A city environmental service needs an air quality monitoring quadcopter. Its fixed stations miss the air over roofs, junctions and works fences. The service flies its own small fleet from vans, and its technicians do the repairs, so a knock must not ground a machine for long.

The aircraft carries six standard 20 mm plug-in gas cells (NO2, ozone, SO2, H2S, CO, ammonia), and also measures dust, temperature and humidity. It sends readings live over the mobile network and gives the pilot a forward view. It flies in dry weather, through city dust, and lands on paving or grass. The service already owns chargers for 44.4 V lithium packs.

The maker is a small airframe firm with machining, sheet work, printing, bonding and electronics assembly. Its regular suppliers do laminating, moulding, casting, forging, extrusion, circuit boards and finishing.

| Need | Target or limit |
|---|---|
| Yearly volume | 100 |
| Works cost | at most €7,000 |
| Take-off mass | at most 12 kg |
| Sensor package it can carry | 1 kg |
| Hover on one pack | 24 min |
| Average flight power, at 44.4 V | 1,450 W |
| Ready to fly, corner to corner over the rotor discs | at most 2.1 m |
| Stowed in the van, standing | at most 750 x 750 x 650 mm |
| Upward load at each rotor, for a stronger drive later | 117 N |
| Touchdown without bent parts | 2 m/s |
| Making ready | one person, no tools, 5 min |
| Changing a motor | hand tools, body left closed |
| Stopping the rotors | possible with the flight computer failed |
| Air temperature | 0 to 40 °C |

The designer's answer:

## What the limits ask of each rotor

I size the drives at the 12 kg limit. Hover then needs 12 x 9.81 / 4 = 29 N per rotor. The structure must take 117 N at each rotor, four times that.

The energy is 1,450 W x 0.4 h = 580 Wh. To land with a fifth left takes 580 / 0.8 / 44.4 = 16.3 Ah. A 12-cell, 16.5 Ah pack holds 44.4 x 16.5 = 733 Wh. In semi-solid lithium cells, at about 250 Wh/kg, it weighs 2.93 kg, the largest single mass on board. A 14 Ah lithium polymer pack would weigh 3.66 kg and have only 7% left after 24 min.

## Big rotors in a small van

| Choice | Alternative | Why it loses |
|---|---|---|
| 560 mm propellers | 460 mm | For equal thrust, power rises by 560/460, to 1,765 W. The pack is down to its last fifth in 20 min |
| Arms fold down | Arms fold level, along the body's sides | Neighbouring hinges are 407 mm apart and the rotor is 362 mm from its hinge. The pod's nose reaches 46 mm further, into the next hinge |
| Carbon plates and arm tubes | Aluminium | It costs less, but the four plates would weigh about 1 kg and the arm tubes 0.4 kg. Carbon saves 0.6 kg; without that, a full sensor package takes the machine to 12.1 kg |
| Battery on a tray under the body | Battery inside | A 130 x 180 x 70 mm pack would fill the space where the arms are clamped, and each change would open the body |

The motors stand on a 1,300 mm diagonal, so the discs span 1,300 + 560 = 1,860 mm. Neighbouring discs are 359 mm apart.

Folding down ties the arm to the leg height. The pivot is 416 mm above the floor and the pod's nose is 408 mm out from the hinge. At 80 degrees the nose clears the floor by about 18 mm. A few degrees more and the pods would meet the skids, so a heel on the hinge stops the fold there.

## Where the sensors breathe

The sensor box sits on the roof. Its lid is 62 mm above the blades' plane, and the nearest blade tip passes 370 mm from the body's centre. A belly box would sit among the legs, battery and landing dust. The cells breathe through the lid, the dust counter through the rear wall, and the humidity probe stands outside, away from the warm board.

## A hinge that thrust closes

The pivot lies 24 mm below the arm's axis, so lift presses the butt faces together. At 117 N the moment is 117 x 0.362 = 42 N m. If the pivot bolt took that couple alone, it would carry 42 / 0.0427 = 1.0 kN, which suits an M5 bolt. A threaded sleeve, M42 x 4, goes over the split and holds it shut when the rotors stop. It engages over 14 mm, or 3.5 turns by hand.

Two bronze washers squeeze the tongue with an estimated 8 N m of friction. The unlocked arm weighs on the hinge with about 3 N m, so it stays where it is put.

The worst sections at 117 N:

- Arm tube, 30 x 1.5 mm, where it leaves the hinge: 117 x 297 / 912 mm³ = 38 MPa.
- Root tube, 30 mm square, at the outer clamp: 117 x 527 / 1,209 mm³ = 51 MPa.
- Outer clamp's bolts: 117 x 578 / 46 = 1,470 N on two M3 bolts, 146 MPa each.

## Rotor drive

| Per rotor | Needed | Available |
|---|---|---|
| Hover, 29 N at 3,750 rpm | 0.8 N m | 1.2 N m continuous |
| Full thrust, 73 N at 6,000 rpm | 2 N m | 2.5 N m peak |

Full thrust is 4 x 73 / 118 = 2.5 times the weight at 12 kg. The motor drives the hub directly at 170 rpm/V, with no reducer. Two 10 x 22 x 6 mm bearings carry the shaft. The lower one takes the thrust against a shoulder, and 117 N is about a tenth of its static rating. A wave spring preloads the pair.

The blades swing on posts, so they fold along the arm for stowing. At 6,000 rpm a blade pulls with about 1,450 N. With an estimated 2 N m of bending, its 20 x 6 mm root sees 1,450/120 + 2,000/120 = 29 MPa.

The edge of the bore is the most stressed place. With a single 2 mm boss the eye has 86 mm² beside the bore, and would see an estimated 72 MPa. Bosses of 7 mm below and 5 mm above make that 12 x 6 + 8.4 x 7 + 8.6 x 5 = 174 mm², which halves the stress to about 36 MPa. The hub's posts are 10 mm taller for it, and M4 x 25 screws hold the bar.

Each speed controller sits in its pod and heats a finned cover through a pad. A gasket and two wire seals keep dust out.

## Landing on four thin legs

At the 12 kg limit, 2 m/s is 24 J. The 20 x 1 mm legs are 7075 because they must spring back. They splay by 22.5 degrees to skids 504 mm apart, and foam sleeves soften the touch.

## How the pieces are made at 100 a year

| Pieces | Material | Process | What it asks of the shape |
|---|---|---|---|
| Plates, deck, tray | Carbon laminate | Milled from sheet | Flat, with all holes in one setting |
| Arm tubes | Carbon fibre | Sawn, drilled | Stock section, held in anodised seats |
| Tray rails, mast | 6061 | Sawn, drilled where needed | Stock sections |
| Root tubes | 6063 | Sawn, drilled | Square section, rounded corners |
| Legs, skids | 7075 | Sawn | Plain ends, held by clamps |
| Hinges, pods, clamps, leg sockets | 6061 | Milled | Pockets and slots that a cutter can reach |
| Hub | 7075 | Milled | One common top face |
| Motor base, rotor cap | 6061 | Turned, drilled | Round about one axis |
| Lock sleeve | PA6-GF30 | Turned, fluted | Thread cut on the lathe |
| Blades, skid joints | PA6-GF30 | Moulded | Draft, simple parting |
| Shell, sensor box, mast fittings | PA12 | Powder-printed | Thin walls, ribs, bosses |
| Lamp lens | Clear resin | Printed | Small and solid |

Skid joints earn a mould at 800 pieces a year, and blades one for each hand at 400. The shell and the box, at 100 each, don't.

## Power, leads and a separate stop

The battery's anti-spark plug is the main disconnect. Current runs through a 200 A module to a distribution board and four arm plugs. Full throttle takes about 145 A. Two power wires and a signal lead run inside each arm, with 45 mm of slack in the root tube; the fold uses 35 mm.

A latching button under the tail opens the common return of the four controllers' inputs. That stops the rotors whatever the flight computer does. In flight nobody can reach it, so a second receiver on the top plate, with its own cell and sender, opens the same return by radio. Its contact latches, so a lost link doesn't stop the rotors.

The main bought parts are the motor windings and magnet rings, controllers, bearings, battery, flight controller, radio, stop receiver, satellite antenna, camera, modem, gas cells and dust counter.

## Assembly and repair

Motors, pods and arms are built on the bench. The arms are laid in their clamps on the bottom plate and the top plate is bolted over them. Deck, avionics, shell, landing gear, mast and sensor box follow, then propellers and battery.

To change a motor with its pod, take off the cover (four screws), free the wires, then undo four lock screws and two pinch screws. The body stays closed.

## Check against the brief

| Target | Verdict |
|---|---|
| 100 a year | Met: only blades and skid joints need moulds |
| €7,000 | Not costed; cut sheet, stock tube and printed covers serve it, but the parachute, carbon parts, semi-solid pack and stop receiver count against it. A priced parts list must come before release |
| 12 kg | Missed once it carries a parachute, to be weighed: by hand sums the battery's 2.9 kg, other bought units' 1.9 kg, made parts' 5.2 kg and 0.8 kg of screws, bearings and leads make about 10.8 kg. The rest of a full 1 kg sensor package adds 0.7 kg, which makes 11.5 kg, and the parachute an estimated 0.8 kg, which makes 12.3 kg. A fifth off the 2 kg of milled parts would take off 0.4 kg, to reach about 11.9 kg; where they can be thinned and still hold their loads must be worked out |
| 1 kg sensor package | Within the thrust; ribbed roof to be load-tested |
| 24 min hover | To be tested: 733 Wh / 1,450 W = 30.3 min to empty, or 24 min with a fifth left |
| 1,450 W | To be tested: 4 x 0.8 N m x 393 rad/s = 1,257 W at the shafts, which leaves 193 W for losses and avionics. The avionics are rated at about 15 W, so motors and controllers together must reach 88%; their loss figures are to be had from the suppliers |
| 2.1 m | Met: 1.86 m |
| 750 x 750 x 650 mm | Met: about 665 x 665 x 567 mm, blades folded upward |
| 117 N | To be tested: tubes, pivot and clamp bolts hold by hand sums; hinge halves, pods, plates and bonded joints are to be proof-loaded |
| 2 m/s touchdown | To be tested |
| Ready in 5 min, no tools | No tools needed; time to be tested |
| Motor change | Met: ten screws and the wires' terminals, with hand tools and the body closed |
| Separate rotor stop | Met on the ground, by the button; in flight it rests on the second receiver, whose range is to be tested. Neither needs the flight computer |
| 0 to 40 °C | To be tested, controllers first |
| Gases, dust, temperature, humidity | In the model: six 20 mm cells, dust counter and probe; accuracy in the rotors' draught to be tested |
| Live readings, forward view | In the model: LTE modem and front camera; both links to be tested |
| City dust, paving, grass | To be tested: the pods are sealed, but the motors' air gaps are open |
| The service's chargers | The pack fills at 12 x 4.2 = 50.4 V, as 44.4 V lithium polymer does. Whether they fit its XT90 plug and charge without a balance lead is to be asked of the service |

Weak spots, and what must change:

- **Battery:** semi-solid cells give less current than lithium polymer. The pack is specified for 10C, or 165 A, but must be shown to give the full 145 A.
- **Legs:** they spring back from an estimated 23 J. At 12 kg a 2 m/s touchdown is 24 J, so the foam must take the rest. Its share must be worked out, as must a landing on one skid, which two legs meet alone; if they would bend, the tubes need a thicker wall.
- **Blade eye:** the bore's edge is the blade's most stressed place, at an estimated 36 MPa at 6,000 rpm if the pull spreads over the whole bore. A thrown blade could maim, so it still needs a spin test.
- **Lost motor:** four rotors can't hold the machine level after one fails. Over a junction it could fall on people, so it needs a parachute with its own trigger, which also stops the rotors. That need is missed. The parachute's choice, its room on the roof, clear of the sensor box's rear openings, its lines' anchors and its way out past the rotors must be worked out.
- **Rotor stop:** the button is reached between the two rear discs, below the blades, so the pilot stops the rotors by radio first. The second receiver's range must be tested. Stopped in flight, the machine falls, until that receiver can fire a parachute too.
- **Open lid:** the cells face upward, so rain keeps the machine on the ground.

The model that follows has neither the parachute nor the lighter milled parts. Both hold up its release, as do the priced parts list, the blade's spin test and the pack's test at 145 A.

design.py (build123d, millimetres) builds the pieces and their assembly, and ends with product, the parts list, where each made piece names the folder of its shop programs. Its other words: bodies: what moves as one, the first standing still; joins: how the copies of a body hold; joints: a tree, each at 0 in the pose drawn; stops: copies that meet at the end of a range; cables: drawn only; order: each copy with the way it comes from, and how far; show: about six seconds of the product at work; yearly: how many are made in a year; spec: the ratings, loads, sizes and flows of such a product; drives: what moves each axis; tools: tool points with their payload; balances: it walks, flies, swims or balances. Part 1 of 3:

FILE: design.py
"""Air quality monitoring quadcopter: 1,300 mm folding X frame, four 22 inch rotors, sensor box on its back. The nose points to -y."""

import functools
import math

from build123d import *


# Arms, in the order front left, front right, rear right, rear left
ARM_Z, MOTOR_R, HINGE_R = 440, 650, 288
AZIMUTH = (225, 315, 45, 135)
DROOP = (2, 6, 2, 1)
SPIN = (1, -1, 1, -1)  # 1: anticlockwise from above
HEAD_SIDE = (1, -1, -1, 1)  # of the pivot bolt
SLEEVE_BACK = (0, 0, 71, 0)  # from the pod
HUB_TURN = (90, -69, -100, 90)  # from the arm's line
BLADE_SWING = ((6, -19), (-20, 2), (-16, 2), (15, -9))
FOLD = 80  # a few degrees on, the pods would meet the skids

# Screw holes; every screw without a lock nut goes in with thread locker
M3, M3_CORE, M3_CLEAR, INSERT_D, INSERT_L, NUT_H = 3, 2.5, 3.4, 4, 4, 4

# Centre frame
BODY, BODY_CUT, BODY_H, WALL, LIP = 228, 37, 93, 1.5, 1.5
BOTTOM_T, TOP_T, TOP_W, TOP_CUT = 2.5, 1.5, 208, 31
CLAMP_W, CLAMP_H, CLAMP_T, CLAMP_GAP, CLAMP_BOLT, CLAMP_AT = 46, 21, 10, 0.6, 19, (72, 118)
FLOOR_Z = ARM_Z - CLAMP_H
BELLY_Z, TOP_Z, ROOF_Z = FLOOR_Z - BOTTOM_T, ARM_Z + CLAMP_H, FLOOR_Z + BODY_H
SHELL_SCREWS = [(x, y) for x in (-58, 58) for y in (-109, 109)] + [(-109, 0), (109, 0)]
ARCH_W, ARCH_H = 40, 43
ROOF_RIB, ROOF_RIBS = 6, [(Plane.YZ, -70), (Plane.YZ, 0), (Plane.YZ, 70)]
DECK_W, DECK_NECK, DECK_Y, DECK_T, DECK_POST = 90, 54, (-58, 22, 79), 2, 10
DECK_Z = TOP_Z + TOP_T + DECK_POST
LEAD_WINDOW, SIGNAL_WINDOW, HARNESS_GROMMET, SIGNAL_GROMMET = (-76, 6), (42, -16), (34, 29), (12, 8)  # grommets: hole, bore
HARNESS_WINDOWS, SIGNAL_WINDOWS = [(0, -74), (0, 80), LEAD_WINDOW], [(s * SIGNAL_WINDOW[0], SIGNAL_WINDOW[1]) for s in (-1, 1)]
DECK_SCREWS = [(s * x, y) for x, y in ((22, -52), (22, 16), (32, 74)) for s in (-1, 1)]  # before and behind the power module
MODULE, MODULE_HOLES, MODULE_Y = (101, 45, 26), (79, 38.1), 46  # 200 A power module
PILOT, PILOT_Y = (44, 73, 24), -22  # flight controller
RADIO, RADIO_AT, REGULATOR, REGULATOR_AT = (28, 50, 13), (84, -32), (24, 44, 11), (-84, -38)
STOP_RADIO, STOP_RADIO_AT = (28, 36, 13), (-84, 46.5)  # second receiver, for the rotor stop
PDB, PDB_T, PDB_CUT, PDB_HOLES, PDB_POST, XT60_R = 76, 2, 5, 45, 8, 24
PDB_Z = FLOOR_Z + PDB_POST
PDB_INLET, LEAD_HOLE, PDB_OUTLET, XT60_PINS, XT60_HOLE = (-32, 12.5), 4.5, (0, -42), 7.2, 2.7
SOCKET_Y, SOCKET_HOLE, SOCKET_PITCH, MAIN_PLUG = 84, (29, 15), 38, (28, 14, 26)  # main power socket
CAMERA_GROMMET, ROOF_GROMMET, GROMMET_D, ROOF_HOLE = (0, -68), (-34, -66), 9, 12  # the roof's hole passes a 4-way JST PH plug
SIDE_AERIAL_AT, SMA_D, BUSH_D = (-45, 427), 6.8, 6.35  # 1/4-36 bushes
SWITCH_AT = (-38, 98)  # under the tail, beside the main plug and 80 mm below the rotors

# Arm root and hinge; x runs outward from the pivot
ROOT, ROOT_R, ROOT_WALL, ROOT_FROM = 30, 9, 1.5, 64
SOCKET, SOCKET_X, SOCKET_FLOOR, ROOT_SCREWS, SIGHT_D = 35.4, -68, -12, (-52, -22), 10
ROOT_SEAT, ROOT_SCREW_D, ROOT_SCREW_CORE, ROOT_HOLE = 30.3, 2.5, 2.05, 2.7
ROOT_L = HINGE_R + SOCKET_FLOOR - ROOT_FROM
FLANGE_X, FLANGE_W, FLANGE_TOP, CAP_T, CAP_SCREW, CAP_SLOT, CAP_SLOT_PITCH = (-5, 7), 44, 20, 1.5, 17.5, (26, 2.5), 5
PIVOT_DROP, PIVOT_D, CHEEK_R, CHEEK_X, CHEEK_TOP = 24, 5, 7, -13, -4
# The pivot bolt, A4-80 at 3.2 kN, drives a bush through one cheek and squeezes the tongue between two washers: 8 N m of friction, three times
# the unlocked arm's weight. The bush is oblong, so that it can't turn the bolt, and a conical washer keeps the load on
PIVOT_WASHER, PIVOT_BUSH, BUSH_PROUD, SLOT_PLAY, SPRING_WASHER = (13, 1), (9, 3), 0.5, 0.4, (5.3, 11, 1.2, 1.4)
RIB_ANGLES, RIB_SPAN, RIB_W, RIB_DEEP = (78, 101, 124), (10, 17), 3, 1.5
THREAD_D, THREAD_P, THREAD_DEEP, THREAD_TIP, THREAD_X, RELIEF_D = 42, 4, 2.45, 0.7, 13, 36.8  # M42 x 4
BUTT_X, HINGE_BORE, SLOT_W, SLOT_X, SLOT_TOP = 27, 25, 16, -5.5, -8.5
TONGUE_W, TONGUE_Z, BOSS_R, HEEL, CABLE_BORE = 14, (-17, -7), PIVOT_DROP - SOCKET / 2, 9, 13
BARREL_D, BARREL_X, COLLAR_D, COLLAR_X, TUBE_X = 37.4, 48, 34, 65, 34
LINER_BORE, LINER_SEAT, LINER_BARB, LINER_FLANGE, LINER_NOSE = 11.5, CABLE_BORE + 0.2, CABLE_BORE + 0.5, (16, 1), 1.5
COLLAR_LEAD, COLLAR_RAMP, BARREL_LEAD = 1, 30, 0.5
# The O-ring lies in the sleeve's nose, behind the thread; the last three turns draw it up the collar's ramp and squeeze it by 17%
ORING_D, ORING_CORD, ORING_Z, ORING_GROOVE, ORING_ROOT = 33.5, 1.8, 44, 2.4, 37
TUBE_D, TUBE_WALL, TUBE_SEAT = 30, 1.5, 30.2
# Two dowels, pressed into the knuckle from below, clock the bonded tube and hold it without the bond
TUBE_PINS, TUBE_PIN, TUBE_PIN_SEAT, TUBE_PIN_HOLE = (38.5, 44.5), (3, 6), 2.98, 3.1
SLEEVE_D, SLEEVE_L, SLEEVE_GRIP, SLEEVE_NOSE, SLEEVE_LIP, SLEEVE_THREAD = 48, 60, 36, 38, 4, 24
FLUTES, FLUTE_R, FLUTE_DEEP = 30, 4, 0.6

# Motor pod; its origin is where the rotor axis meets the tube's
POD_X, POD_NECK, POD_Z, NOSE_R, NOSE_TOP_R, NOSE_Z, CHIN_X = -84, -40, (-9, 10), 46, 35, -3, 37
POD_PLAN = [(POD_NECK, 20), (-14, 28), (14, 28), (40, 22)]
POD_CLAMP = [(7, 16.8), (20, 12), (20, -10), (5, -22)]
# The clamp is slit along its keel; the lock screws leave 0.4 degrees each way to level the motor, then two screws pinch it
POD_SEAT, POD_FLOOR, POD_PINCH, POD_PINCH_Z, POD_PINCH_SPOT, POD_SLIT_END = 30.1, -42, (-77.5, -62.5), -19, 6.5, (-60, -33)
SLIT, SLIT_SAW = 1.5, 40
POD_WALL, POD_ROOF, LENS_W, PASSAGE_D = 2.5, 3, 28, 14
FIN_ROOT_R, FIN_GAP, FIN_PITCH, FINS, FIN_SAW, FIN_ARC = 18.3, 3, 5, 8, 32, 280
LOCK_SCREWS, LOCK_FACE, LOCK_SPOT, LOCK_HOLE = (-78, -68), 18.2, 7, 3.2
COVER_SCREWS = [(x, s * y) for x, y in ((-29, 16.5), (29, 20)) for s in (-1, 1)]
GASKET_T, GASKET_FITTED, COVER_T, COVER_FIN, COVER_PITCH, COVER_GAP, COVER_SLOTS, COVER_SPOT = 1, 0.8, 2, 4, 6.5, 4.5, 7, 6.5
COVER_STOP, SEAL_T, SEAL_OVER = 5.6, 3, 0.7
PHASE_SEAT, PHASE_SEAL_T, PHASE_FITTED, PHASE_WAY = 14, 2, 1.7, 11.4  # the motor base squeezes this seal by 15%
PHASE_PLUG_Z, PHASE_NOSE, PHASE_KEY, PHASE_SPREAD = (-2.8, 3.4), 9, 3.8, 2.6
POWER_WIRE, SIGNAL_WIRE = 4.5, 2.5
ARM_WIRES = [(2.8, -1.8, POWER_WIRE), (-2.8, -1.8, POWER_WIRE), (0, 3.2, SIGNAL_WIRE)]  # y, z, diameter
COVER_Z = POD_Z[0] - GASKET_FITTED
TUBE_L = MOTOR_R + POD_FLOOR - HINGE_R - TUBE_X
SLEEVE_TRAVEL = MOTOR_R + POD_X - HINGE_R - COLLAR_X - SLEEVE_LIP
# The speed controller is screwed into the housing, on the motor's plug; its terminals are worked from below while the cover is off
ESC, ESC_Z, ESC_SCREWS, ESC_BOSS, ESC_TERMINAL = (40, 42), (-6.5, -3.5), [(0, -21.5), (0, 21.5)], 7, (-27, 4)
PAD, PAD_T, PAD_FITTED = 30, 1.5, 1.2

# Motor; z runs up from the pod's top
MOTOR_D, BASE_T, SPIGOT_D, SPIGOT_H, BASE_PCD, PHASE_R, PHASE_D = 68, 2.5, 26, 2.5, 35, 26.5, 10.8
SEAT_D, SEAT_Z, TOWER_D, TOWER_Z = 42, 5.5, 28, 24
# Two 6900-2RS: the lower takes the thrust in an M7 seat; the upper slides in an H7 seat, on a wave spring that preloads both with 30 N
BEARING, BEARING_INNER, BEARING_SEAT, FLOAT_SEAT, BEARING_Z, TOWER_BORE = (10, 22, 6), 13.8, 21.99, 22.01, (-2, 18), 18.6
PRELOAD_SPRING, PRELOAD_GAP = (18.4, 21.6, 0.35, 1.1), 0.6  # bore, outside, strip, free height
STATOR_D, STATOR_H, SLOTS, MAGNETS, MAGNET_R, RING_BORE, RING_Z = 60, 14, 24, 28, 30.4, 65, (3.5, 21.5)
CAP_UNDER, CAP_RIM, CAP_TOP, CAP_FLAT, CAP_BORE, CAP_SPIGOT, VENT_Z, VENTS, VENT_D = 25, 26.8, 30, 32, 62, 19.5, 23.7, 8, 2
VENT_GROOVE = (2.5, 1.2)
SHAFT_D, CAP_SEAT, SHAFT_HEAD, SHAFT_END, SHAFT_TAP = 9.99, 9.96, (13, 1.5), -1.4, 9  # g6: the shaft screw clamps the inner rings
SPACER_D, SPACER_BORE, SPACER_L, WASHER_T = 13, 10.1, BEARING_Z[1] - BEARING_Z[0] - BEARING[2], 1.5

# Propeller; z runs up from the rotor cap
HUB_PCD, HUB_T, HUB_W, HUB_STEP, PIVOT_AT, HUB_SCREW_ANGLE = 26, 3, 17, 6.8, 16, 70
BLADE_R, BLADE_T, BLADE_WASHER, BLADE_PLAY = 10, 6, 0.5, 0.3
BAR_W, BAR_T, BAR_HOLE = 12, 3, 4.1
# Each blade swings on a post of the hub. The M4 screws, at 3 N m, clamp the bar on posts and middle block, metal to metal;
# a wave washer under the blade presses with 30 N for 0.06 N m of friction, and takes up wear and the nylon's swelling
POST_D, BLADE_BORE, WAVE_GAP, WAVE_WASHER, BLADE_SCREW_L = 7.8, 8, 0.35, (8.2, 17, 0.15, 0.7), 25
EYE_BOSS, EYE_BOSS_D, EYE_DRAFT, EYE_FILLET = (7, 5), 17, 5, 1  # under and over the blade's eye: they double the section beside the bore and centre the load in it
BLADE_Z = HUB_STEP + WAVE_GAP + BLADE_WASHER + EYE_BOSS[0] + BLADE_T / 2
HUB_H, BLOCK_X = BLADE_Z + BLADE_T / 2 + EYE_BOSS[1] + BLADE_WASHER, PIVOT_AT - BLADE_R - BLADE_PLAY
BLADE_STOP = round(180 - math.degrees(math.atan2(HUB_W / 2, PIVOT_AT - BLOCK_X) + math.asin(BLADE_R / math.hypot(HUB_W / 2, PIVOT_AT - BLOCK_X))), 1)
BLADE_GATE = -9.7
# Along the blade from its pivot: x, leading and trailing edge in y, the same in z, thickness, share of it under the chord, thickness of the edges.
# The root's full section runs into the aerofoil without a step: 1,450 N and 2 N m at 6,000 rpm give 29 MPa, under a third of the damp nylon's strength
BLADE_ROWS = [(0, BLADE_R, -BLADE_R, 0, 0, BLADE_T, 0.5, BLADE_T), (BLADE_R, BLADE_R, -BLADE_R, 0, 0, BLADE_T, 0.5, BLADE_T),
              (15, 10.8, -12.5, 0.1, -0.5, 5.8, 0.5, 4.8), (22, 13, -19.5, 1, -3, 5.2, 0.4, 2.4), (32, 16, -27, 3, -8, 4.4, 0.25, 0.9),
              (44, 17, -30, 4, -10.5, 4.1, 0.15, 0.8), (60, 17.5, -30, 4.5, -11, 3.9, 0.1, 0.8), (90, 17.5, -26.5, 4, -9, 3.7, 0.1, 0.8),
              (130, 16.5, -21, 3.2, -6, 3.2, 0.1, 0.8), (175, 15.5, -15.5, 2.3, -3.8, 2.7, 0.1, 0.8), (215, 14, -11, 1.6, -2.3, 2.2, 0.1, 0.8),
              (250, 12.5, -7.5, 1.2, -1.4, 1.8, 0.1, 0.8), (259, 11.3, -6.1, 1, -1.1, 1.6, 0.1, 0.8), (264, 7, -2, 0.6, -0.4, 1.3, 0.1, 0.8)]
BLADE_SPINE = [(11, 7, 2.6), (18, 7, 3), (27, 5.5, 3.1), (36, 3.5, 2.8), (44, 1.5, 1.6)]  # x, half width and height of the rib on its back

# Landing gear
SPLAY, LEG_Y, LEG_D, LEG_WALL, LEG_SEAT, COLLAR_OD = 22.5, 42, 20, 1, 20.1, 25
SKID_X, SKID_D, SKID_L, FOAM_D, FOAM_L, PLUG_D, PLUG_H = 252, 16, 440, 35, 148, 21, 8
SKID_Z, FOAM_WALL = FOAM_D / 2, (FOAM_D - SKID_D + 1) / 2
LEG_RUN = (BELLY_Z - SKID_Z) / math.cos(math.radians(SPLAY))
LEG_TOP_X = SKID_X - LEG_RUN * math.sin(math.radians(SPLAY))
LEG_SHORT, LEG_SOCKET_L, SOCKET_PINCH = 10, 66, (42, 57)
LEG_HEAD, LEG_HEAD_Z, LEG_HEAD_BORE, LEG_SLIT_END = 38, 11, 16, (29, 33)
LEG_BOLTS = [(x, y) for x in (-5, 10) for y in (-15.5, 15.5)]
LUG_OUT, LUG_R, LUG_W, LUG_FOOT, LUG_FILLET, RIB_FILLET = 16.5, 4.2, 14, 12.7, 2.6, 6.2
TRAY, TRAY_T, TRAY_Z, TRAY_COLLAR, TRAY_PINCH = (286, 230), 2.5, 246, (145, 179), (153.5, 170.5)
RAIL_X, RAIL_D, RAIL_L, RAIL_BLOCK, RAIL_SEAT = 128, 12, 112, 17, 12.1
TEE_L, TEE_H, TEE_WALL, TEE_GAP, TEE_BOLT, TEE_BOSS = 38, 36, 2.6, 0.6, (15, 12.5), 5.5
TEE_FLOOR = SKID_D / 2 + 2
LEG_L = LEG_RUN - LEG_SHORT - TEE_FLOOR
BATTERY, STRAP_Y, STRAP_W, STRAP_T = (130, 180, 70), 55, 20, 1.5
BATTERY_PAD = (*BATTERY[:2], 1)
BATTERY_Z = TRAY_Z + BATTERY_PAD[2]
CHARGE_PLUG_AT = (158, -6, 277)

# Sensor box
BOX, BOX_Y, BOX_R, BRIM_T, BRIM_FRONT, BRIM_REAR = (212, 116, 48), -30, 6, 2, 23, 12
BOX_Z, BOX_LEDGE, FOAM_T, FOAM_FITTED = ROOF_Z, 3.5, 3, 2
PRINT_PLAY = 0.4
BOX_FRONT, BOX_REAR, LID_Z = BOX_Y - BOX[1] / 2, BOX_Y + BOX[1] / 2, BOX_Z + BOX[2]
BOX_SCREWS = [(0, BOX_FRONT - 17), (-70, BOX_REAR + 7), (70, BOX_REAR + 7)]
CELLS, CELL_D, CELL_H = [(x, y) for y in (-49, -11) for x in (-63, -31, 1)], 20, 21
SENSOR_PCB, SENSOR_PCB_T, CELL_PCD, CELL_PIN_HOLE = (196, 96), 1.6, 13.5, 1.8
SENSOR_Z = LID_Z - WALL - FOAM_FITTED - CELL_H - SENSOR_PCB_T
SENSOR_SCREWS = [(x, BOX_Y + y) for x in (-92, 22, 92) for y in (-42, 42)]
DUST, DUST_X, DUST_PORTS, DUST_PORT_D = (50, 38, 21), 57, (-13, 13), 14
BOX_VENT_X, BOX_VENT, BOX_VENT_PITCH = -15, (2.5, 10), 5
PROBE_AT, PROBE_L = (-52, 541), 30  # the humidity probe stands out of the rear wall, in the rotors' draught and off the warm board
MODEM, MODEM_AT = (36, 26, 8), (58, -58)
DUST_SOCKET, MODEM_SOCKET, SERVICE_SOCKET, PROBE_SOCKET, LINK_SOCKET = (DUST_X, -28), (31, -40), (80, -32), (-84, -4), (-84, -30)
BOX_AERIAL_AT, SERVICE_AT, SERVICE = (0, 544), (-45, 544), (16, 11)

# Camera and satellite antenna
CAMERA, CAMERA_Y, CAMERA_Z, LAMP_X, LAMP_D, LENS_D, CAMERA_OUTLET = (94, 46, 24), -106, 398, 32, 17, 14, 8
BRACKET_W, BRACKET_T, BRACKET_L, BRACKET_H, BRACKET_BOLT, BRACKET_CABLE = 56, 2, 26, 26, (18, -90), 7
MAST_R, MAST_D, MAST_Z, FOOT_L, FOOT_WALL, FOOT_BOLT, FOOT_EAR, FOOT_EAR_W, PUCK_D, PUCK_H, PUCK_Z = 177, 12, 19, 16, 3, 22, 5.5, 10, 62, 15, 86
MAST_L, PUCK_OUTLET = PUCK_Z - 3 - MAST_Z, (20, 20)

BASE = (Align.CENTER, Align.CENTER, Align.MIN)
HANGING = (Align.CENTER, Align.CENTER, Align.MAX)


def polar(r, degrees):
    return r * math.cos(math.radians(degrees)), r * math.sin(math.radians(degrees))


def both_sides(half):
    """A closed outline from its half on the side of positive second coordinate."""
    return [(a, -b) for a, b in half] + half[::-1]


def octagon(across, cut, r):
    with BuildSketch() as s:
        Rectangle(across, across)
        chamfer(s.vertices(), cut)
        fillet(s.vertices(), r)
    return s.sketch


def along(sketch, plane, start, end):
    """The sketch as a prism between two offsets of a plane."""
    return extrude(plane.offset(start) * sketch, end - start, dir=plane.z_dir, mode=Mode.PRIVATE)


def turned(profile):
    """A solid of revolution about z from (radius, z) corners."""
    with BuildPart(mode=Mode.PRIVATE) as p:
        with BuildSketch(Plane.XZ):
            Polygon(*profile, align=None)
        revolve(axis=Axis.Z)
    return p.part


def rod(d, start, end):
    start, end = Vector(start), Vector(end)
    return Solid.make_cylinder(d / 2, (end - start).length, Plane(start, z_dir=end - start))


def tapped(mouth, way, depth, d=M3, core=M3_CORE):
    """A blind tapped hole, drilled four pitches deeper than its thread."""
    mouth, way = Vector(mouth), Vector(way)
    return rod(d, mouth, mouth + way * depth) + rod(core, mouth, mouth + way * (depth + 4 * (d - core)))


def tube(d, wall, length):
    with BuildPart() as p:
        with BuildSketch():
            Circle(d / 2)
            Circle(d / 2 - wall, mode=Mode.SUBTRACT)
        extrude(amount=length)
    return p.part


def turn2(x, y, degrees):
    v = Vector(x, y).rotate(Axis.Z, degrees)
    return v.X, v.Y


CLAMP_BOLTS = [turn2(r, s * CLAMP_BOLT, a) for a in AZIMUTH for r in CLAMP_AT for s in (-1, 1)]
LEGS = [(sx, sy) for sx in (1, -1) for sy in (-1, 1)]
SOCKET_BOLTS = [(sx * (LEG_TOP_X + x), sy * LEG_Y + y) for sx, sy in LEGS for x, y in LEG_BOLTS]
PDB_SCREWS = [polar(PDB_HOLES / math.sqrt(2), a) for a in (0, 90, 180, 270)]
POWER_SCREWS = [(s * SOCKET_PITCH / 2, SOCKET_Y) for s in (-1, 1)]
BRACKET_BOLTS = [(s * BRACKET_BOLT[0], BRACKET_BOLT[1]) for s in (-1, 1)]
MODULE_BOLTS = [(sx * MODULE_HOLES[0] / 2, MODULE_Y + sy * MODULE_HOLES[1] / 2) for sx in (-1, 1) for sy in (-1, 1)]
TRAY_BOLTS = [(sx * RAIL_X, sy * LEG_Y) for sx, sy in LEGS]
BASE_SCREWS = [polar(BASE_PCD / 2, a) for a in (45, 135, 225, 315)]
HUB_SCREWS = [polar(HUB_PCD / 2, a + s * HUB_SCREW_ANGLE) for a in (0, 180) for s in (-1, 1)]
CELL_PINS = [polar(CELL_PCD / 2, a) for a in (180, 90, 0)]
PHASE_WIRES = [polar(PHASE_SPREAD, a) for a in (60, 180, 300)]
VENT_ANGLES = [k * 360 / VENTS for k in range(VENTS)]
FIN_SLOTS = [POD_X + FIN_PITCH / 2 + k * FIN_PITCH for k in range(FINS)]
FLUTE_R_AT = SLEEVE_D / 2 + FLUTE_R - FLUTE_DEEP
COLLAR_END_R = COLLAR_D / 2 - COLLAR_LEAD * math.tan(math.radians(COLLAR_RAMP))


# ---------------------------------------------------------------- centre frame

def make_bottom_plate():
    with BuildPart() as p:
        with BuildSketch():
            add(octagon(BODY + 2 * LIP, BODY_CUT + 1, 6))
            with Locations(*CLAMP_BOLTS, *SOCKET_BOLTS, *SHELL_SCREWS, *PDB_SCREWS, *POWER_SCREWS, *BRACKET_BOLTS):
                Circle(M3_CLEAR / 2, mode=Mode.SUBTRACT)
            with Locations((0, SOCKET_Y)):
                RectangleRounded(*SOCKET_HOLE, 2.5, mode=Mode.SUBTRACT)
            with Locations(CAMERA_GROMMET):
                Circle(GROMMET_D / 2, mode=Mode.SUBTRACT)
            with Locations(SWITCH_AT):
                Circle(SMA_D / 2, mode=Mode.SUBTRACT)
        extrude(amount=BOTTOM_T)
    return p.part


def make_top_plate():
    with BuildPart() as p:
        with BuildSketch():
            add(octagon(TOP_W, TOP_CUT, 6))
            with Locations(*CLAMP_BOLTS, *DECK_SCREWS):
                Circle(M3_CLEAR / 2, mode=Mode.SUBTRACT)
            # Windows for the harness
            with Locations(*HARNESS_WINDOWS):
                Circle(HARNESS_GROMMET[0] / 2, mode=Mode.SUBTRACT)
            with Locations(*SIGNAL_WINDOWS):
                Circle(SIGNAL_GROMMET[0] / 2, mode=Mode.SUBTRACT)
            with Locations((0, SIGNAL_WINDOW[1])):
                RectangleRounded(40, 44, 8, mode=Mode.SUBTRACT)
        extrude(amount=TOP_T)
    return p.part


def make_deck():
    with BuildPart() as p:
        with BuildSketch():
            front, step, rear = DECK_Y
            Polygon(*[(x, y) for y, x in both_sides([(front, DECK_NECK / 2), (step, DECK_NECK / 2), (step, DECK_W / 2), (rear, DECK_W / 2)])[::-1]], align=None)
            fillet(vertices(), 4)
            with Locations(*DECK_SCREWS, *MODULE_BOLTS):
                Circle(M3_CLEAR / 2, mode=Mode.SUBTRACT)
        extrude(amount=DECK_T)
    return p.part


def make_root_clamp():
    """Half of a clamp; z runs from the plate toward the tube's axis."""
    with BuildPart() as p:
        with BuildSketch(Plane.YZ):
            Rectangle(CLAMP_W, CLAMP_H - CLAMP_GAP / 2, align=(Align.CENTER, Align.MIN))
            with Locations((0, CLAMP_H)):
                RectangleRounded(ROOT_SEAT, ROOT, ROOT_R, mode=Mode.SUBTRACT)
        extrude(amount=CLAMP_T / 2, both=True)
        with Locations((0, -CLAMP_BOLT), (0, CLAMP_BOLT)):
            Hole(M3_CLEAR / 2)
    return p.part


def make_shell():
    with BuildPart() as p:
        extrude(octagon(BODY, BODY_CUT, 5), BODY_H)
        fillet(p.edges().group_by(Axis.Z)[-1], 3)
        extrude(octagon(BODY + 2 * LIP, BODY_CUT + 1, 6), 2)
        with BuildPart(mode=Mode.SUBTRACT) as room:
            extrude(octagon(BODY - 2 * WALL, BODY_CUT - 0.9, 5 - WALL), BODY_H - WALL)
            fillet(room.edges().group_by(Axis.Z)[-1], 3 - WALL)
        # Bosses for the inserts
        for x, y in SHELL_SCREWS:
            with BuildSketch():
                with Locations((x, y)):
                    Circle(4.2)
                with Locations((x, math.copysign(BODY / 2 - 2.8, y)) if y else (math.copysign(BODY / 2 - 2.8, x), y)):
                    Rectangle(*((8.4, 4.4) if y else (4.4, 8.4)))
            extrude(amount=9)
            add(rod(INSERT_D, (x, y, 0), (x, y, 7)), mode=Mode.SUBTRACT)
        for plane, at in ROOF_RIBS:  # they carry the sensor box to the walls
            with BuildSketch(plane.offset(at)):
                with Locations((0, BODY_H - WALL / 2)):
                    Rectangle(BODY - WALL, ROOF_RIB + WALL / 2, align=(Align.CENTER, Align.MAX))
            extrude(amount=WALL / 2, both=True)
        for x, y in BOX_SCREWS:
            add(rod(9, (x, y, BODY_H - 7.5), (x, y, BODY_H)))
            add(rod(INSERT_D, (x, y, BODY_H - 6), (x, y, BODY_H)), mode=Mode.SUBTRACT)
        # Arches over the arms
        for a in AZIMUTH:
            with BuildSketch(Plane.YZ.rotated((0, 0, a)).offset(BODY / 2)):
                RectangleRounded(ARCH_W, 2 * ARCH_H, 14)
            extrude(amount=30, mode=Mode.SUBTRACT)
        add(rod(ROOF_HOLE, (*ROOF_GROMMET, BODY_H - 3), (*ROOF_GROMMET, BODY_H)), mode=Mode.SUBTRACT)
        y, z = SIDE_AERIAL_AT
        add(rod(SMA_D, (BODY / 2 - 3, y, z - FLOOR_Z), (BODY / 2, y, z - FLOOR_Z)), mode=Mode.SUBTRACT)  # SMA bulkhead
    return p.part


def make_power_board():
    with BuildPart() as p:
        with BuildSketch():
            Rectangle(PDB, PDB)
            chamfer(vertices(), PDB_CUT)
            with GridLocations(PDB_HOLES, PDB_HOLES, 2, 2):
                Circle(1.6, mode=Mode.SUBTRACT)
            with PolarLocations(XT60_R + 2, 4), GridLocations(1, XT60_PINS, 1, 2):
                Circle(XT60_HOLE / 2, mode=Mode.SUBTRACT)
            with Locations(*[turn2(PDB_INLET[0], s * PDB_INLET[1], -45) for s in (-1, 1)]):
                Circle(LEAD_HOLE / 2, mode=Mode.SUBTRACT)
        extrude(amount=PDB_T)
    return p.part


# ---------------------------------------------------------------- arm and hinge

def make_root_tube():
    with BuildPart() as p:
        with BuildSketch(Plane.YZ):
            RectangleRounded(ROOT, ROOT, ROOT_R)
            RectangleRounded(ROOT - 2 * ROOT_WALL, ROOT - 2 * ROOT_WALL, ROOT_R - ROOT_WALL, mode=Mode.SUBTRACT)
        extrude(amount=ROOT_L)
        for x in ROOT_SCREWS:
            x += ROOT_L - SOCKET_FLOOR
            add([rod(ROOT_HOLE, (x, -ROOT, 0), (x, ROOT, 0)), rod(ROOT_HOLE, (x, 0, 5), (x, 0, ROOT))], mode=Mode.SUBTRACT)
    return p.part


def thread_grooves():
    """The groove of the M42 x 4 thread about z, turn by turn, from the relief to past the butt face."""
    root, out = THREAD_D / 2 - THREAD_DEEP, THREAD_D / 2 + 0.2
    wide = THREAD_TIP / 2 + (out - root) * math.tan(math.radians(30))
    with BuildSketch(Plane.XZ) as section:
        Polygon((root, -THREAD_TIP / 2), (out, -wide), (out, wide), (root, THREAD_TIP / 2), align=None)
    one = Solid.sweep(section.sketch.face(), Wire([Edge.make_helix(THREAD_P, THREAD_P, root)]), is_frenet=True)
    return [Pos(0, 0, z) * one for z in range(THREAD_X - THREAD_P, BUTT_X + THREAD_P, THREAD_P)]


@functools.cache
def make_hinge_root(threaded=True):
    x0, x1 = FLANGE_X
    with BuildPart() as spigot:
        add(turned([(0, x1), (RELIEF_D / 2, x1), (RELIEF_D / 2, THREAD_X), (THREAD_D / 2, THREAD_X), (THREAD_D / 2, BUTT_X - 1),
                    (THREAD_D / 2 - 1, BUTT_X), (0, BUTT_X)]))
        for groove in thread_grooves() if threaded else []:
            add(groove, mode=Mode.SUBTRACT)
    with BuildPart() as p:
        # Socket, flange and cheeks
        with BuildSketch(Plane.YZ.offset(SOCKET_X)):
            RectangleRounded(SOCKET, SOCKET, ROOT_R + (SOCKET - ROOT) / 2)
        extrude(amount=x0 - SOCKET_X)
        with BuildSketch(Plane.XZ):
            with BuildLine():
                heel = polar(CHEEK_R, 225)
                Polyline((x1, -PIVOT_DROP), (x1, FLANGE_TOP), (x0, FLANGE_TOP), (x0, CHEEK_TOP), (CHEEK_X, CHEEK_TOP),
                         (CHEEK_X, -PIVOT_DROP + heel[1] + heel[0] - CHEEK_X), (heel[0], heel[1] - PIVOT_DROP))
                CenterArc((0, -PIVOT_DROP), CHEEK_R, 225, 135)
            make_face()
        extrude(amount=FLANGE_W / 2, both=True)
        add(Plane.YZ * spigot.part)
        # Seat for the root tube, and the cables' way
        with BuildSketch(Plane.YZ.offset(SOCKET_X)):
            RectangleRounded(ROOT_SEAT, ROOT_SEAT, ROOT_R + (ROOT_SEAT - ROOT) / 2)
        extrude(amount=SOCKET_FLOOR - SOCKET_X, mode=Mode.SUBTRACT)
        add(rod(HINGE_BORE, (SOCKET_FLOOR, 0, 0), (BUTT_X, 0, 0)), mode=Mode.SUBTRACT)
        # Fork for the tongue; its floor stops the heel
        with BuildSketch(Plane.XY.offset(BOSS_R - PIVOT_DROP)):
            with Locations((0, SLOT_PLAY / 2)):
                Rectangle(4 * BUTT_X, SLOT_W + SLOT_PLAY)
        extrude(amount=-PIVOT_DROP, mode=Mode.SUBTRACT)
        with BuildSketch(Plane.XY.offset(SLOT_TOP)):
            with Locations((SLOT_X, SLOT_PLAY / 2)):
                RectangleRounded(2 * BUTT_X, SLOT_W + SLOT_PLAY, 3.2, align=(Align.MIN, Align.CENTER))
        extrude(amount=-PIVOT_DROP, mode=Mode.SUBTRACT)
        add(rod(PIVOT_D + 0.05, (0, -FLANGE_W, -PIVOT_DROP), (0, FLANGE_W, -PIVOT_DROP)), mode=Mode.SUBTRACT)
        with BuildSketch(Plane.XZ):
            with Locations((0, PIVOT_BUSH[1] / 2 - PIVOT_DROP)):
                SlotCenterToCenter(PIVOT_BUSH[1], PIVOT_BUSH[0], rotation=90)
        extrude(amount=-FLANGE_W, mode=Mode.SUBTRACT)
        # Ribs on the cheeks
        for side in (1, -1):
            with BuildSketch(Plane.XZ.offset(side * FLANGE_W / 2)):
                for a in RIB_ANGLES:
                    with Locations(Pos(0, -PIVOT_DROP) * Rot(0, 0, a) * Pos(sum(RIB_SPAN) / 2, 0)):
                        SlotCenterToCenter(RIB_SPAN[1] - RIB_SPAN[0], RIB_W)
            extrude(amount=-side * RIB_DEEP, mode=Mode.SUBTRACT)
        for x in ROOT_SCREWS:
            add([rod(ROOT_SCREW_D, (x, -SOCKET, 0), (x, SOCKET, 0)), rod(ROOT_SCREW_D, (x, 0, 5), (x, 0, SOCKET))], mode=Mode.SUBTRACT)
        add(rod(SIGHT_D, (sum(ROOT_SCREWS) / 2, -SOCKET, 0), (sum(ROOT_SCREWS) / 2, SOCKET, 0)), mode=Mode.SUBTRACT)
        add([tapped((sum(FLANGE_X) / 2, s * CAP_SCREW, FLANGE_TOP), (0, 0, -1), 6) for s in (-1, 1)], mode=Mode.SUBTRACT)
    return p.part


BUSH_L, BUSH_BORE = (FLANGE_W - SLOT_W) / 2 + BUSH_PROUD, PIVOT_D + 0.1


def make_pivot_bush():
    wide, flats = PIVOT_BUSH
    with BuildPart() as p:
        with BuildSketch():
            with Locations((0, -flats / 2)):
                SlotCenterToCenter(flats, wide - 0.1, rotation=90)
        extrude(amount=BUSH_L)
        Hole(BUSH_BORE / 2)
    return p.part


def make_pivot_washer():
    d, t = PIVOT_WASHER
    return tube(d, (d - PIVOT_D - 0.3) / 2, t)


def make_flange_cap():
    with BuildPart() as p:
        with BuildSketch():
            RectangleRounded(FLANGE_X[1] - FLANGE_X[0], FLANGE_W + 2, 2)
            with Locations((0, -CAP_SCREW), (0, CAP_SCREW)):
                Circle(M3_CLEAR / 2, mode=Mode.SUBTRACT)
            with GridLocations(CAP_SLOT_PITCH, 1, 2, 1):
                SlotOverall(*CAP_SLOT, rotation=90, mode=Mode.SUBTRACT)
        extrude(amount=CAP_T)
    return p.part


def make_hinge_knuckle():
    low, high = TONGUE_Z
    with BuildPart() as p:
        add(Plane.YZ * turned([(CABLE_BORE / 2, BUTT_X), (BARREL_D / 2, BUTT_X), (BARREL_D / 2, BARREL_X - BARREL_LEAD), (BARREL_D / 2 - BARREL_LEAD, BARREL_X),
                               (COLLAR_D / 2, BARREL_X), (COLLAR_D / 2, COLLAR_X - COLLAR_LEAD), (COLLAR_END_R, COLLAR_X), (TUBE_SEAT / 2 + 0.3, COLLAR_X),
                               (TUBE_SEAT / 2, COLLAR_X - 0.3), (TUBE_SEAT / 2, TUBE_X), (CABLE_BORE / 2, TUBE_X)]))
        add([rod(TUBE_PIN_SEAT, (x, 0, 0), (x, 0, -BARREL_D)) for x in TUBE_PINS], mode=Mode.SUBTRACT)
        # Tongue, with the heel that ends the fold
        back = Vector(*turn2(0, BOSS_R, FOLD)) - (0, PIVOT_DROP)
        heel = Vector(*turn2(-HEEL, BOSS_R, FOLD)) - (0, PIVOT_DROP)
        with BuildSketch(Plane.XZ):
            with BuildLine():
                Polyline((BOSS_R, -PIVOT_DROP), (BOSS_R, low), (BUTT_X, low), (BUTT_X, high), (0, high), back, heel, (0, -PIVOT_DROP - BOSS_R))
                CenterArc((0, -PIVOT_DROP), BOSS_R, 270, 90)
            make_face()
            fillet(vertices().sort_by_distance((BOSS_R, low, 0))[0], 2.6)
        extrude(amount=TONGUE_W / 2, both=True)
        with BuildSketch(Plane.XZ):
            with Locations((BUTT_X, low - 2.6)):
                Circle(2.6)
        extrude(amount=BARREL_D, both=True, mode=Mode.SUBTRACT)  # the cutter's run-out
        add(rod(PIVOT_D + 0.05, (0, -TONGUE_W, -PIVOT_DROP), (0, TONGUE_W, -PIVOT_DROP)), mode=Mode.SUBTRACT)
    return p.part


LINER_L = TUBE_X - BUTT_X
LINER_OUTSIDE = [(CABLE_BORE / 2 - 0.05, -LINER_NOSE), (LINER_BARB / 2, -0.5), (LINER_BARB / 2, -0.1), (LINER_SEAT / 2, -0.1), (LINER_SEAT / 2, LINER_L),
                 (LINER_FLANGE[0] / 2, LINER_L), (LINER_FLANGE[0] / 2, LINER_L + LINER_FLANGE[1])]


def make_cable_bush():
    """A barbed liner that keeps the wires off the knuckle's edge as the arm folds; z = 0 is the butt face."""
    r = LINER_BORE / 2
    return turned([*LINER_OUTSIDE, (r, LINER_L + LINER_FLANGE[1]), (r, 0.25 - LINER_NOSE), (r + 0.25, -LINER_NOSE)])


SLEEVE_OUTSIDE = [(SLEEVE_D / 2 - 0.5, 0), (SLEEVE_D / 2, 0.5), (SLEEVE_D / 2, SLEEVE_GRIP), (SLEEVE_NOSE / 2 + 1, SLEEVE_GRIP + 13),
                  (SLEEVE_NOSE / 2, SLEEVE_L - 1), (SLEEVE_NOSE / 2 - 1, SLEEVE_L)]
SLEEVE_BORES = (BARREL_D + 0.3, COLLAR_D + 0.4, TUBE_D + 0.5)
SLEEVE_STEPS = (SLEEVE_L - SLEEVE_LIP - (COLLAR_X - BARREL_X) + 0.5, SLEEVE_L - SLEEVE_LIP)


def make_lock_sleeve():
    """Its M42 x 4 thread is drawn plain, at the major diameter."""
    (barrel, collar, lip), (step, seat) = SLEEVE_BORES, SLEEVE_STEPS
    with BuildPart() as p:
        add(turned([*SLEEVE_OUTSIDE, (lip / 2, SLEEVE_L), (lip / 2, seat), (collar / 2, seat), (collar / 2, step + BARREL_LEAD), (collar / 2 + BARREL_LEAD, step),
                    (barrel / 2, step), (barrel / 2, SLEEVE_THREAD + 2), (THREAD_D / 2, SLEEVE_THREAD + 2), (THREAD_D / 2, BARREL_LEAD), (THREAD_D / 2 + BARREL_LEAD, 0)]))
        with Locations((0, 0, ORING_Z)):
            Cylinder(ORING_ROOT / 2, ORING_GROOVE, mode=Mode.SUBTRACT)
        with PolarLocations(FLUTE_R_AT, FLUTES):
            Cylinder(FLUTE_R, SLEEVE_GRIP + 3, align=BASE, mode=Mode.SUBTRACT)
    return p.part


def make_arm_tube():
    with BuildPart() as p:
        add(Plane.YZ * tube(TUBE_D, TUBE_WALL, TUBE_L))
        add([rod(LOCK_HOLE, (TUBE_L + x - POD_FLOOR, -TUBE_D, 0), (TUBE_L + x - POD_FLOOR, TUBE_D, 0)) for x in LOCK_SCREWS], mode=Mode.SUBTRACT)
        add([rod(TUBE_PIN_HOLE, (x - TUBE_X, 0, 0), (x - TUBE_X, 0, -TUBE_D)) for x in TUBE_PINS], mode=Mode.SUBTRACT)
    return p.part


# ---------------------------------------------------------------- motor pod

@functools.cache
def pod_plan(end=None):
    """The pod seen from above: with its round nose, or cut square at the chin."""
    with BuildSketch() as s:
        with BuildLine():
            Polyline(*POD_PLAN[::-1], *[(x, -y) for x, y in POD_PLAN])
            x, y = POD_PLAN[-1]
            ThreePointArc((x, -y), (NOSE_R, 0), (x, y))
        make_face()
        fillet([v for v in s.vertices() if abs(v.Y) > POD_PLAN[1][1] - 1], 30)
        if end:
            with Locations((end, 0)):
                Rectangle(NOSE_R, 2 * NOSE_R, align=(Align.MIN, Align.CENTER), mode=Mode.SUBTRACT)
    return s.sketch


@functools.cache
def pod_room():
    """The controller's pocket, drawn in round the cover screws."""
    with BuildSketch() as s:
        side = POD_PLAN[1][1] - POD_WALL
        Polygon(*both_sides([(POD_NECK + 4, 11), (-24, 11), (-21.5, 22), (-12, side), (12, side), (21.5, 23.5), (24, LENS_W / 2), (CHIN_X - 4, LENS_W / 2)]), align=None)
        fillet(s.vertices(), 3.3)
    return s.sketch


@functools.cache
def pod_loft():
    """The pocket above the controller's board, with a boss for each of its screws."""
    with BuildSketch() as s:
        add(pod_room())
        for x, y in ESC_SCREWS:
            with Locations((x, y + math.copysign(ESC_BOSS / 2, y))):
                SlotCenterToCenter(ESC_BOSS, ESC_BOSS, rotation=90, mode=Mode.SUBTRACT)
        fillet([v for v in s.vertices() if abs(v.X) < ESC_BOSS and abs(v.Y) > ESC_SCREWS[1][1] + 1], 3.3)
    return s.sketch


def saw_cut(start, end):
    """A slit in the plane y = 0, between two places (x, z) of the saw's centre."""
    (x0, z0), (x1, z1) = start, end
    with BuildSketch(mode=Mode.PRIVATE) as s:
        SlotCenterPoint(((x0 + x1) / 2, (z0 + z1) / 2), end, SLIT_SAW)
    return along(s.sketch, Plane.XZ, -SLIT / 2, SLIT / 2)


@functools.cache
def make_pod_housing():
    low, top = POD_Z
    with BuildPart() as p:
        add(along(pod_plan(), Plane.XY, NOSE_Z, top))
        add(along(pod_plan(CHIN_X), Plane.XY, low, NOSE_Z))
        # Sloping nose
        slope = NOSE_R - NOSE_TOP_R + 1
        with BuildPart(mode=Mode.SUBTRACT):
            with BuildSketch(Plane.XZ.rotated((0, 0, -70))):
                Polygon((NOSE_TOP_R, top), (NOSE_TOP_R + slope, top - slope), (NOSE_TOP_R + slope, top), align=None)
            revolve(axis=Axis.Z, revolution_arc=140)
        # Finned clamp
        with BuildSketch(Plane.YZ.offset(POD_X)):
            Polygon(*[(y, z) for z, y in both_sides([(z, y) for y, z in POD_CLAMP])], align=None)
        extrude(amount=POD_NECK - POD_X, dir=(1, 0, 0))
        with BuildSketch(mode=Mode.PRIVATE) as gap:
            with BuildLine(mode=Mode.PRIVATE):
                path = CenterArc((0, 0), FIN_ROOT_R + FIN_SAW / 2, 90 - FIN_ARC / 2, FIN_ARC)
            SlotArc(path, FIN_SAW)
        add([along(gap.sketch, Plane.YZ, x, x + FIN_GAP) for x in FIN_SLOTS], mode=Mode.SUBTRACT)
        add(Plane.YZ * turned([(0, POD_X), (POD_SEAT / 2 + 0.3, POD_X), (POD_SEAT / 2, POD_X + 0.3), (POD_SEAT / 2, POD_FLOOR),
                               (PASSAGE_D / 2, POD_FLOOR), (PASSAGE_D / 2, POD_NECK + 10), (0, POD_NECK + 10)]), mode=Mode.SUBTRACT)
        add(saw_cut((POD_X - SLIT_SAW / 2, POD_SLIT_END[1]), POD_SLIT_END), mode=Mode.SUBTRACT)
        for x in POD_PINCH:
            add([rod(d, (x, y0, POD_PINCH_Z), (x, y1, POD_PINCH_Z)) for d, y0, y1 in ((M3, -20, 0), (M3_CLEAR, 0, 20), (POD_PINCH_SPOT, POD_CLAMP[-1][0], 20))], mode=Mode.SUBTRACT)
        for x in LOCK_SCREWS:
            add(rod(M3, (x, -25, 0), (x, 25, 0)), mode=Mode.SUBTRACT)
            add([rod(LOCK_SPOT, (x, s * LOCK_FACE, 0), (x, s * 25, 0)) for s in (-1, 1)], mode=Mode.SUBTRACT)
        # Controller's pocket, lamp window and the motor's seat
        add(along(pod_room(), Plane.XY, low, ESC_Z[1]), mode=Mode.SUBTRACT)
        add(along(pod_loft(), Plane.XY, ESC_Z[1], top - POD_ROOF), mode=Mode.SUBTRACT)
        add([tapped((x, y, ESC_Z[1]), (0, 0, 1), 7) for x, y in ESC_SCREWS], mode=Mode.SUBTRACT)
        with BuildSketch(Plane.XY.offset(low)):
            with Locations((CHIN_X, 0)):
                Rectangle(16, LENS_W - 8)
        extrude(amount=NOSE_Z - low, mode=Mode.SUBTRACT)
        add(rod(SPIGOT_D + 0.05, (0, 0, 0), (0, 0, top)), mode=Mode.SUBTRACT)
        add([rod(M3_CLEAR, (x, y, 0), (x, y, top)) for x, y in BASE_SCREWS], mode=Mode.SUBTRACT)
        with Locations((PHASE_R, 0, top)):
            CounterBoreHole(PHASE_WAY / 2, PHASE_SEAT / 2, PHASE_FITTED, POD_ROOF)
        add([tapped((x, y, low), (0, 0, 1), 7) for x, y in COVER_SCREWS], mode=Mode.SUBTRACT)
    return p.part


def cover_slots():
    return [(k - (COVER_SLOTS - 1) / 2) * COVER_PITCH for k in range(COVER_SLOTS)]


@functools.cache
def cover_plan():
    with BuildSketch() as s:
        add(pod_plan(CHIN_X))
        with Locations((POD_NECK + 0.5, 0)):
            Rectangle(10, 60, align=(Align.MAX, Align.CENTER), mode=Mode.SUBTRACT)
    return s.sketch


def make_pod_cover():
    """The controller's heat sink; z = 0 is its gasket face."""
    with BuildPart() as p:
        extrude(cover_plan(), -COVER_T, dir=(0, 0, 1))
        extrude(p.faces().sort_by(Axis.Z)[0], COVER_FIN, taper=45)
        with BuildSketch(Plane.XY.offset(-COVER_T)):
            with Locations(*[(x, 0) for x in cover_slots()]):
                Rectangle(COVER_GAP, 80)
            with Locations(*COVER_SCREWS):
                Circle(COVER_SPOT / 2)
        extrude(amount=-COVER_FIN, mode=Mode.SUBTRACT)
        with Locations(*COVER_SCREWS):
            Cylinder(COVER_STOP / 2, GASKET_FITTED, align=BASE)  # the screws clamp these, and the gasket gives 20%
            Hole(M3_CLEAR / 2)
    return p.part


def make_pod_gasket():
    with BuildPart() as p:
        with BuildSketch():
            add(cover_plan())
            add(pod_room(), mode=Mode.SUBTRACT)
            with Locations(*COVER_SCREWS):
                Circle(COVER_STOP / 2 + 0.2, mode=Mode.SUBTRACT)
        extrude(amount=GASKET_T, dir=(0, 0, 1))
    return p.part


def wire_plug(outside, t, wires, under):
    """A silicone disc whose holes are a share under their wires' size."""
    with BuildPart() as p:
        with BuildSketch():
            Circle(outside / 2)
            for x, y, d in wires:
                with Locations((x, y)):
                    Circle((1 - under) * d / 2, mode=Mode.SUBTRACT)
        extrude(amount=t)
    return p.part


def make_wire_seal():
    return wire_plug(PASSAGE_D + SEAL_OVER, SEAL_T, ARM_WIRES, 0.1)


def make_phase_seal():
    return wire_plug(PHASE_SEAT + 0.2, PHASE_SEAL_T, [(0, 0, PHASE_D)], 0.04)


def make_lamp_lens():
    with BuildPart() as p:
        with BuildSketch():
            Circle(NOSE_R - 1.5)
            with Locations((CHIN_X + 0.1, 0)):
                Rectangle(20, LENS_W + 8, align=(Align.MIN, Align.CENTER), mode=Mode.INTERSECT)
                Rectangle(4, LENS_W - 8 - PRINT_PLAY, align=(Align.MAX, Align.CENTER))
        extrude(amount=NOSE_Z - POD_Z[0])
        chamfer(p.edges().filter_by(GeomType.CIRCLE).sort_by(Axis.Z)[0], 2)
    return p.part


def keyed_nose(play):
    """The outline of the motor plug's nose, with the flat that keys it."""
    with BuildSketch(mode=Mode.PRIVATE) as s:
        with Locations((PHASE_R, 0)):
            Circle(PHASE_NOSE / 2 + play)
        with Locations((PHASE_R + PHASE_KEY + play, 0)):
            Rectangle(PHASE_NOSE, PHASE_NOSE, align=(Align.MIN, Align.CENTER), mode=Mode.SUBTRACT)
    return s.sketch

def make_speed_controller():
    """Bought: FOC board over its heat spreader, with two capacitors, screw terminals, and sockets for signal and motor."""
    (under, over), (x, y), (tip, shoulder) = ESC_Z, ESC_TERMINAL, PHASE_PLUG_Z
    with BuildPart() as p:
        with BuildSketch(Plane.XY.offset(under)):
            RectangleRounded(*ESC, 3)
            with Locations((x, 0)):
                RectangleRounded(PHASE_R + 6 - x, 19, 3, align=(Align.MIN, Align.CENTER))
            SlotCenterToCenter(2 * ESC_SCREWS[1][1], ESC_BOSS, rotation=90)
            with Locations(*ESC_SCREWS):
                Circle(M3_CLEAR / 2, mode=Mode.SUBTRACT)
        extrude(amount=over - under)
        with Locations((0, 0, under)):
            Box(PAD, PAD, under - COVER_Z - PAD_FITTED, align=HANGING)
        add([rod(7, (-10, s * 11, over + 3.2), (14, s * 11, over + 3.2)) for s in (-1, 1)])
        add(rod(PHASE_NOSE + 2.6, (PHASE_R, 0, over), (PHASE_R, 0, shoulder - 0.4)))
        add(along(keyed_nose(0.05), Plane.XY, tip - 0.4, shoulder), mode=Mode.SUBTRACT)
        with Locations((x, 0, under - 1.5)):
            Box(8, 17, 13, align=(Align.MIN, Align.CENTER, Align.MIN))
        for s in (-1, 1):
            add(rod(POWER_WIRE + 0.2, (x, s * y, ARM_WIRES[0][1]), (x + 2, s * y, ARM_WIRES[0][1])), mode=Mode.SUBTRACT)
            add(rod(5, (x + 4, s * y, under - 1.5), (x + 4, s * y, under)), mode=Mode.SUBTRACT)
        with Locations((x, 0, ARM_WIRES[2][1])):
            Box(4, 6, SIGNAL_WIRE + 0.2, mode=Mode.SUBTRACT)
    return p.part


def make_phase_plug():
    """Bought: it comes soldered to the winding's three ends, and is bonded into the motor base; it has the pod's origin."""
    (tip, shoulder), top = PHASE_PLUG_Z, POD_Z[1] + BASE_T
    with BuildPart() as p:
        add(rod(PHASE_D - 0.1, (PHASE_R, 0, shoulder), (PHASE_R, 0, top)))
        chamfer(p.edges().sort_by(Axis.Z)[0], 0.5)
        add(along(keyed_nose(0), Plane.XY, tip, shoulder))
        add(rod(2 * PHASE_SPREAD + POWER_WIRE, (PHASE_R, 0, top - 3), (PHASE_R, 0, top)), mode=Mode.SUBTRACT)  # the cup in which the ends are potted
    return p.part


# ---------------------------------------------------------------- motor

BASE_OUTSIDE = [(SPIGOT_D / 2 - 0.3, -SPIGOT_H), (SPIGOT_D / 2, 0.3 - SPIGOT_H), (SPIGOT_D / 2, 0), (MOTOR_D / 2, 0), (MOTOR_D / 2, BASE_T),
                (SEAT_D / 2, BASE_T), (SEAT_D / 2, SEAT_Z), (TOWER_D / 2 - 0.02, SEAT_Z), (TOWER_D / 2 - 0.02, TOWER_Z - 0.5), (TOWER_D / 2 - 0.5, TOWER_Z)]
LOWER_SEAT = [(BEARING_SEAT / 2 + 0.3, -SPIGOT_H), (BEARING_SEAT / 2, 0.3 - SPIGOT_H), (BEARING_SEAT / 2, BEARING_Z[0] + BEARING[2]), (TOWER_BORE / 2, BEARING_Z[0] + BEARING[2])]
UPPER_SEAT = [(FLOAT_SEAT / 2 + 0.3, TOWER_Z), (FLOAT_SEAT / 2, TOWER_Z - 0.3), (FLOAT_SEAT / 2, BEARING_Z[1] - PRELOAD_GAP), (TOWER_BORE / 2, BEARING_Z[1] - PRELOAD_GAP)]


def make_motor_base():
    with BuildPart() as p:
        add(turned([*BASE_OUTSIDE, *UPPER_SEAT, *LOWER_SEAT[::-1]]))
        with Locations(*BASE_SCREWS):
            Hole(M3 / 2)
        with Locations((PHASE_R, 0)):
            Hole(PHASE_D / 2)
    return p.part


def wave_spring(bore, d, t, h):
    """Bought: three waves, drawn at their free height about z = 0."""
    section = lambda a: Wire.make_polygon([(*polar(r, a), (h - t) / 2 * math.cos(math.radians(3 * a)) + z) for r, z in ((bore / 2, -t / 2), (d / 2, -t / 2), (d / 2, t / 2), (bore / 2, t / 2))])
    with BuildPart() as p:
        add([Solid.make_loft([section(a) for a in range(start, start + 181, 10)]) for start in (0, 180)])
    return p.part


def make_stator():
    """Bought: 24 wound teeth on a laminated yoke."""
    with BuildPart() as p:
        with BuildSketch():
            Circle(STATOR_D / 2)
            Circle(STATOR_D / 2 - 1.3, mode=Mode.SUBTRACT)
            with PolarLocations(STATOR_D / 2, SLOTS, 180 / SLOTS):
                Rectangle(4, 1.6, mode=Mode.SUBTRACT)
            with PolarLocations(24.5, SLOTS):
                Rectangle(10, 2.6)
            Circle(20.5)
            Circle(TOWER_D / 2, mode=Mode.SUBTRACT)
        extrude(amount=STATOR_H)
        with Locations((0, 0, STATOR_H / 2)), PolarLocations(25, SLOTS):
            Box(6.8, 5.1, STATOR_H + 4)
    return p.part


def make_magnet_ring():
    """Bought: steel ring with 28 arc magnets."""
    with BuildPart() as p:
        add(tube(MOTOR_D, (MOTOR_D - RING_BORE) / 2, RING_Z[1] - RING_Z[0]))
        with BuildSketch(Plane.XY.offset(SEAT_Z - RING_Z[0] - 0.3)):
            Circle(RING_BORE / 2 + 0.5)
            Circle(MAGNET_R, mode=Mode.SUBTRACT)
            with PolarLocations(MAGNET_R + 1, MAGNETS):
                Rectangle(6, 1.2, mode=Mode.SUBTRACT)
        extrude(amount=STATOR_H)
    return p.part


CAP_OUTSIDE = [(RING_BORE / 2 - 0.32, CAP_SPIGOT), (RING_BORE / 2 - 0.02, CAP_SPIGOT + 0.3), (RING_BORE / 2 - 0.02, RING_Z[1]), (MOTOR_D / 2, RING_Z[1]),
               (MOTOR_D / 2, CAP_RIM), (CAP_FLAT / 2, CAP_TOP)]


def make_rotor_cap():
    """With ring and shaft it is balanced to G6.3 by epoxy putty in the corner of its recess."""
    with BuildPart() as p:
        add(turned([*CAP_OUTSIDE, (CAP_SEAT / 2, CAP_TOP), (CAP_SEAT / 2, CAP_UNDER), (CAP_BORE / 2, CAP_UNDER), (CAP_BORE / 2, CAP_SPIGOT)]))
        wide, deep = VENT_GROOVE
        add(Pos(0, 0, VENT_Z - wide / 2) * tube(MOTOR_D + 2, deep + 1, wide), mode=Mode.SUBTRACT)
        add([rod(VENT_D, (*polar(CAP_BORE / 2 - 1, a), VENT_Z), (*polar(MOTOR_D / 2, a), VENT_Z)) for a in VENT_ANGLES], mode=Mode.SUBTRACT)
        with Locations(*HUB_SCREWS):
            Hole(M3 / 2)
    return p.part


def make_motor_shaft():
    r, (head, h) = SHAFT_D / 2, SHAFT_HEAD
    with BuildPart() as p:
        add(turned([(0, SHAFT_END), (r - 0.3, SHAFT_END), (r, SHAFT_END + 0.3), (r, CAP_TOP), (head / 2, CAP_TOP), (head / 2, CAP_TOP + h - 0.3),
                    (head / 2 - 0.3, CAP_TOP + h), (0, CAP_TOP + h)]))
        add(tapped((0, 0, SHAFT_END), (0, 0, 1), SHAFT_TAP, 4, 3.3), mode=Mode.SUBTRACT)
    return p.part


def make_bearing_spacer():
    return tube(SPACER_D, (SPACER_D - SPACER_BORE) / 2, SPACER_L)


def make_shaft_washer():
    return tube(SPACER_D + 0.5, (SPACER_D + 0.5 - 4.5) / 2, WASHER_T)


# ---------------------------------------------------------------- propeller

def make_hub():
    pivots = [(-PIVOT_AT, 0), (PIVOT_AT, 0)]
    with BuildPart() as p:
        with BuildSketch() as foot:
            Circle(CAP_FLAT / 2)
            SlotCenterToCenter(2 * PIVOT_AT, HUB_W)
            fillet([v for v in foot.vertices() if abs(v.X) < PIVOT_AT - 1], 3.2)
        extrude(amount=HUB_T)
        with BuildSketch():
            SlotCenterToCenter(2 * PIVOT_AT, HUB_W)
        extrude(amount=HUB_STEP)
        Box(2 * BLOCK_X, HUB_W, HUB_H, align=BASE)
        with Locations(*pivots):
            add(turned([(0, 0), (POST_D / 2, 0), (POST_D / 2, HUB_H - 0.3), (POST_D / 2 - 0.3, HUB_H), (0, HUB_H)]))
            Hole(2)
        add(rod(SHAFT_HEAD[0] + 0.05, (0, 0, 0), (0, 0, SHAFT_HEAD[1] + 0.5)), mode=Mode.SUBTRACT)
        with Locations(*HUB_SCREWS):
            Hole(M3_CLEAR / 2)
    return p.part


def make_hub_bar():
    with BuildPart() as p:
        with BuildSketch():
            SlotCenterToCenter(2 * PIVOT_AT, BAR_W)
            with Locations((-PIVOT_AT, 0), (PIVOT_AT, 0)):
                Circle(BAR_HOLE / 2, mode=Mode.SUBTRACT)
        extrude(amount=BAR_T)
    return p.part


def make_blade_washer():
    return tube(2 * BLADE_R, BLADE_R - POST_D / 2 - 0.15, BLADE_WASHER)
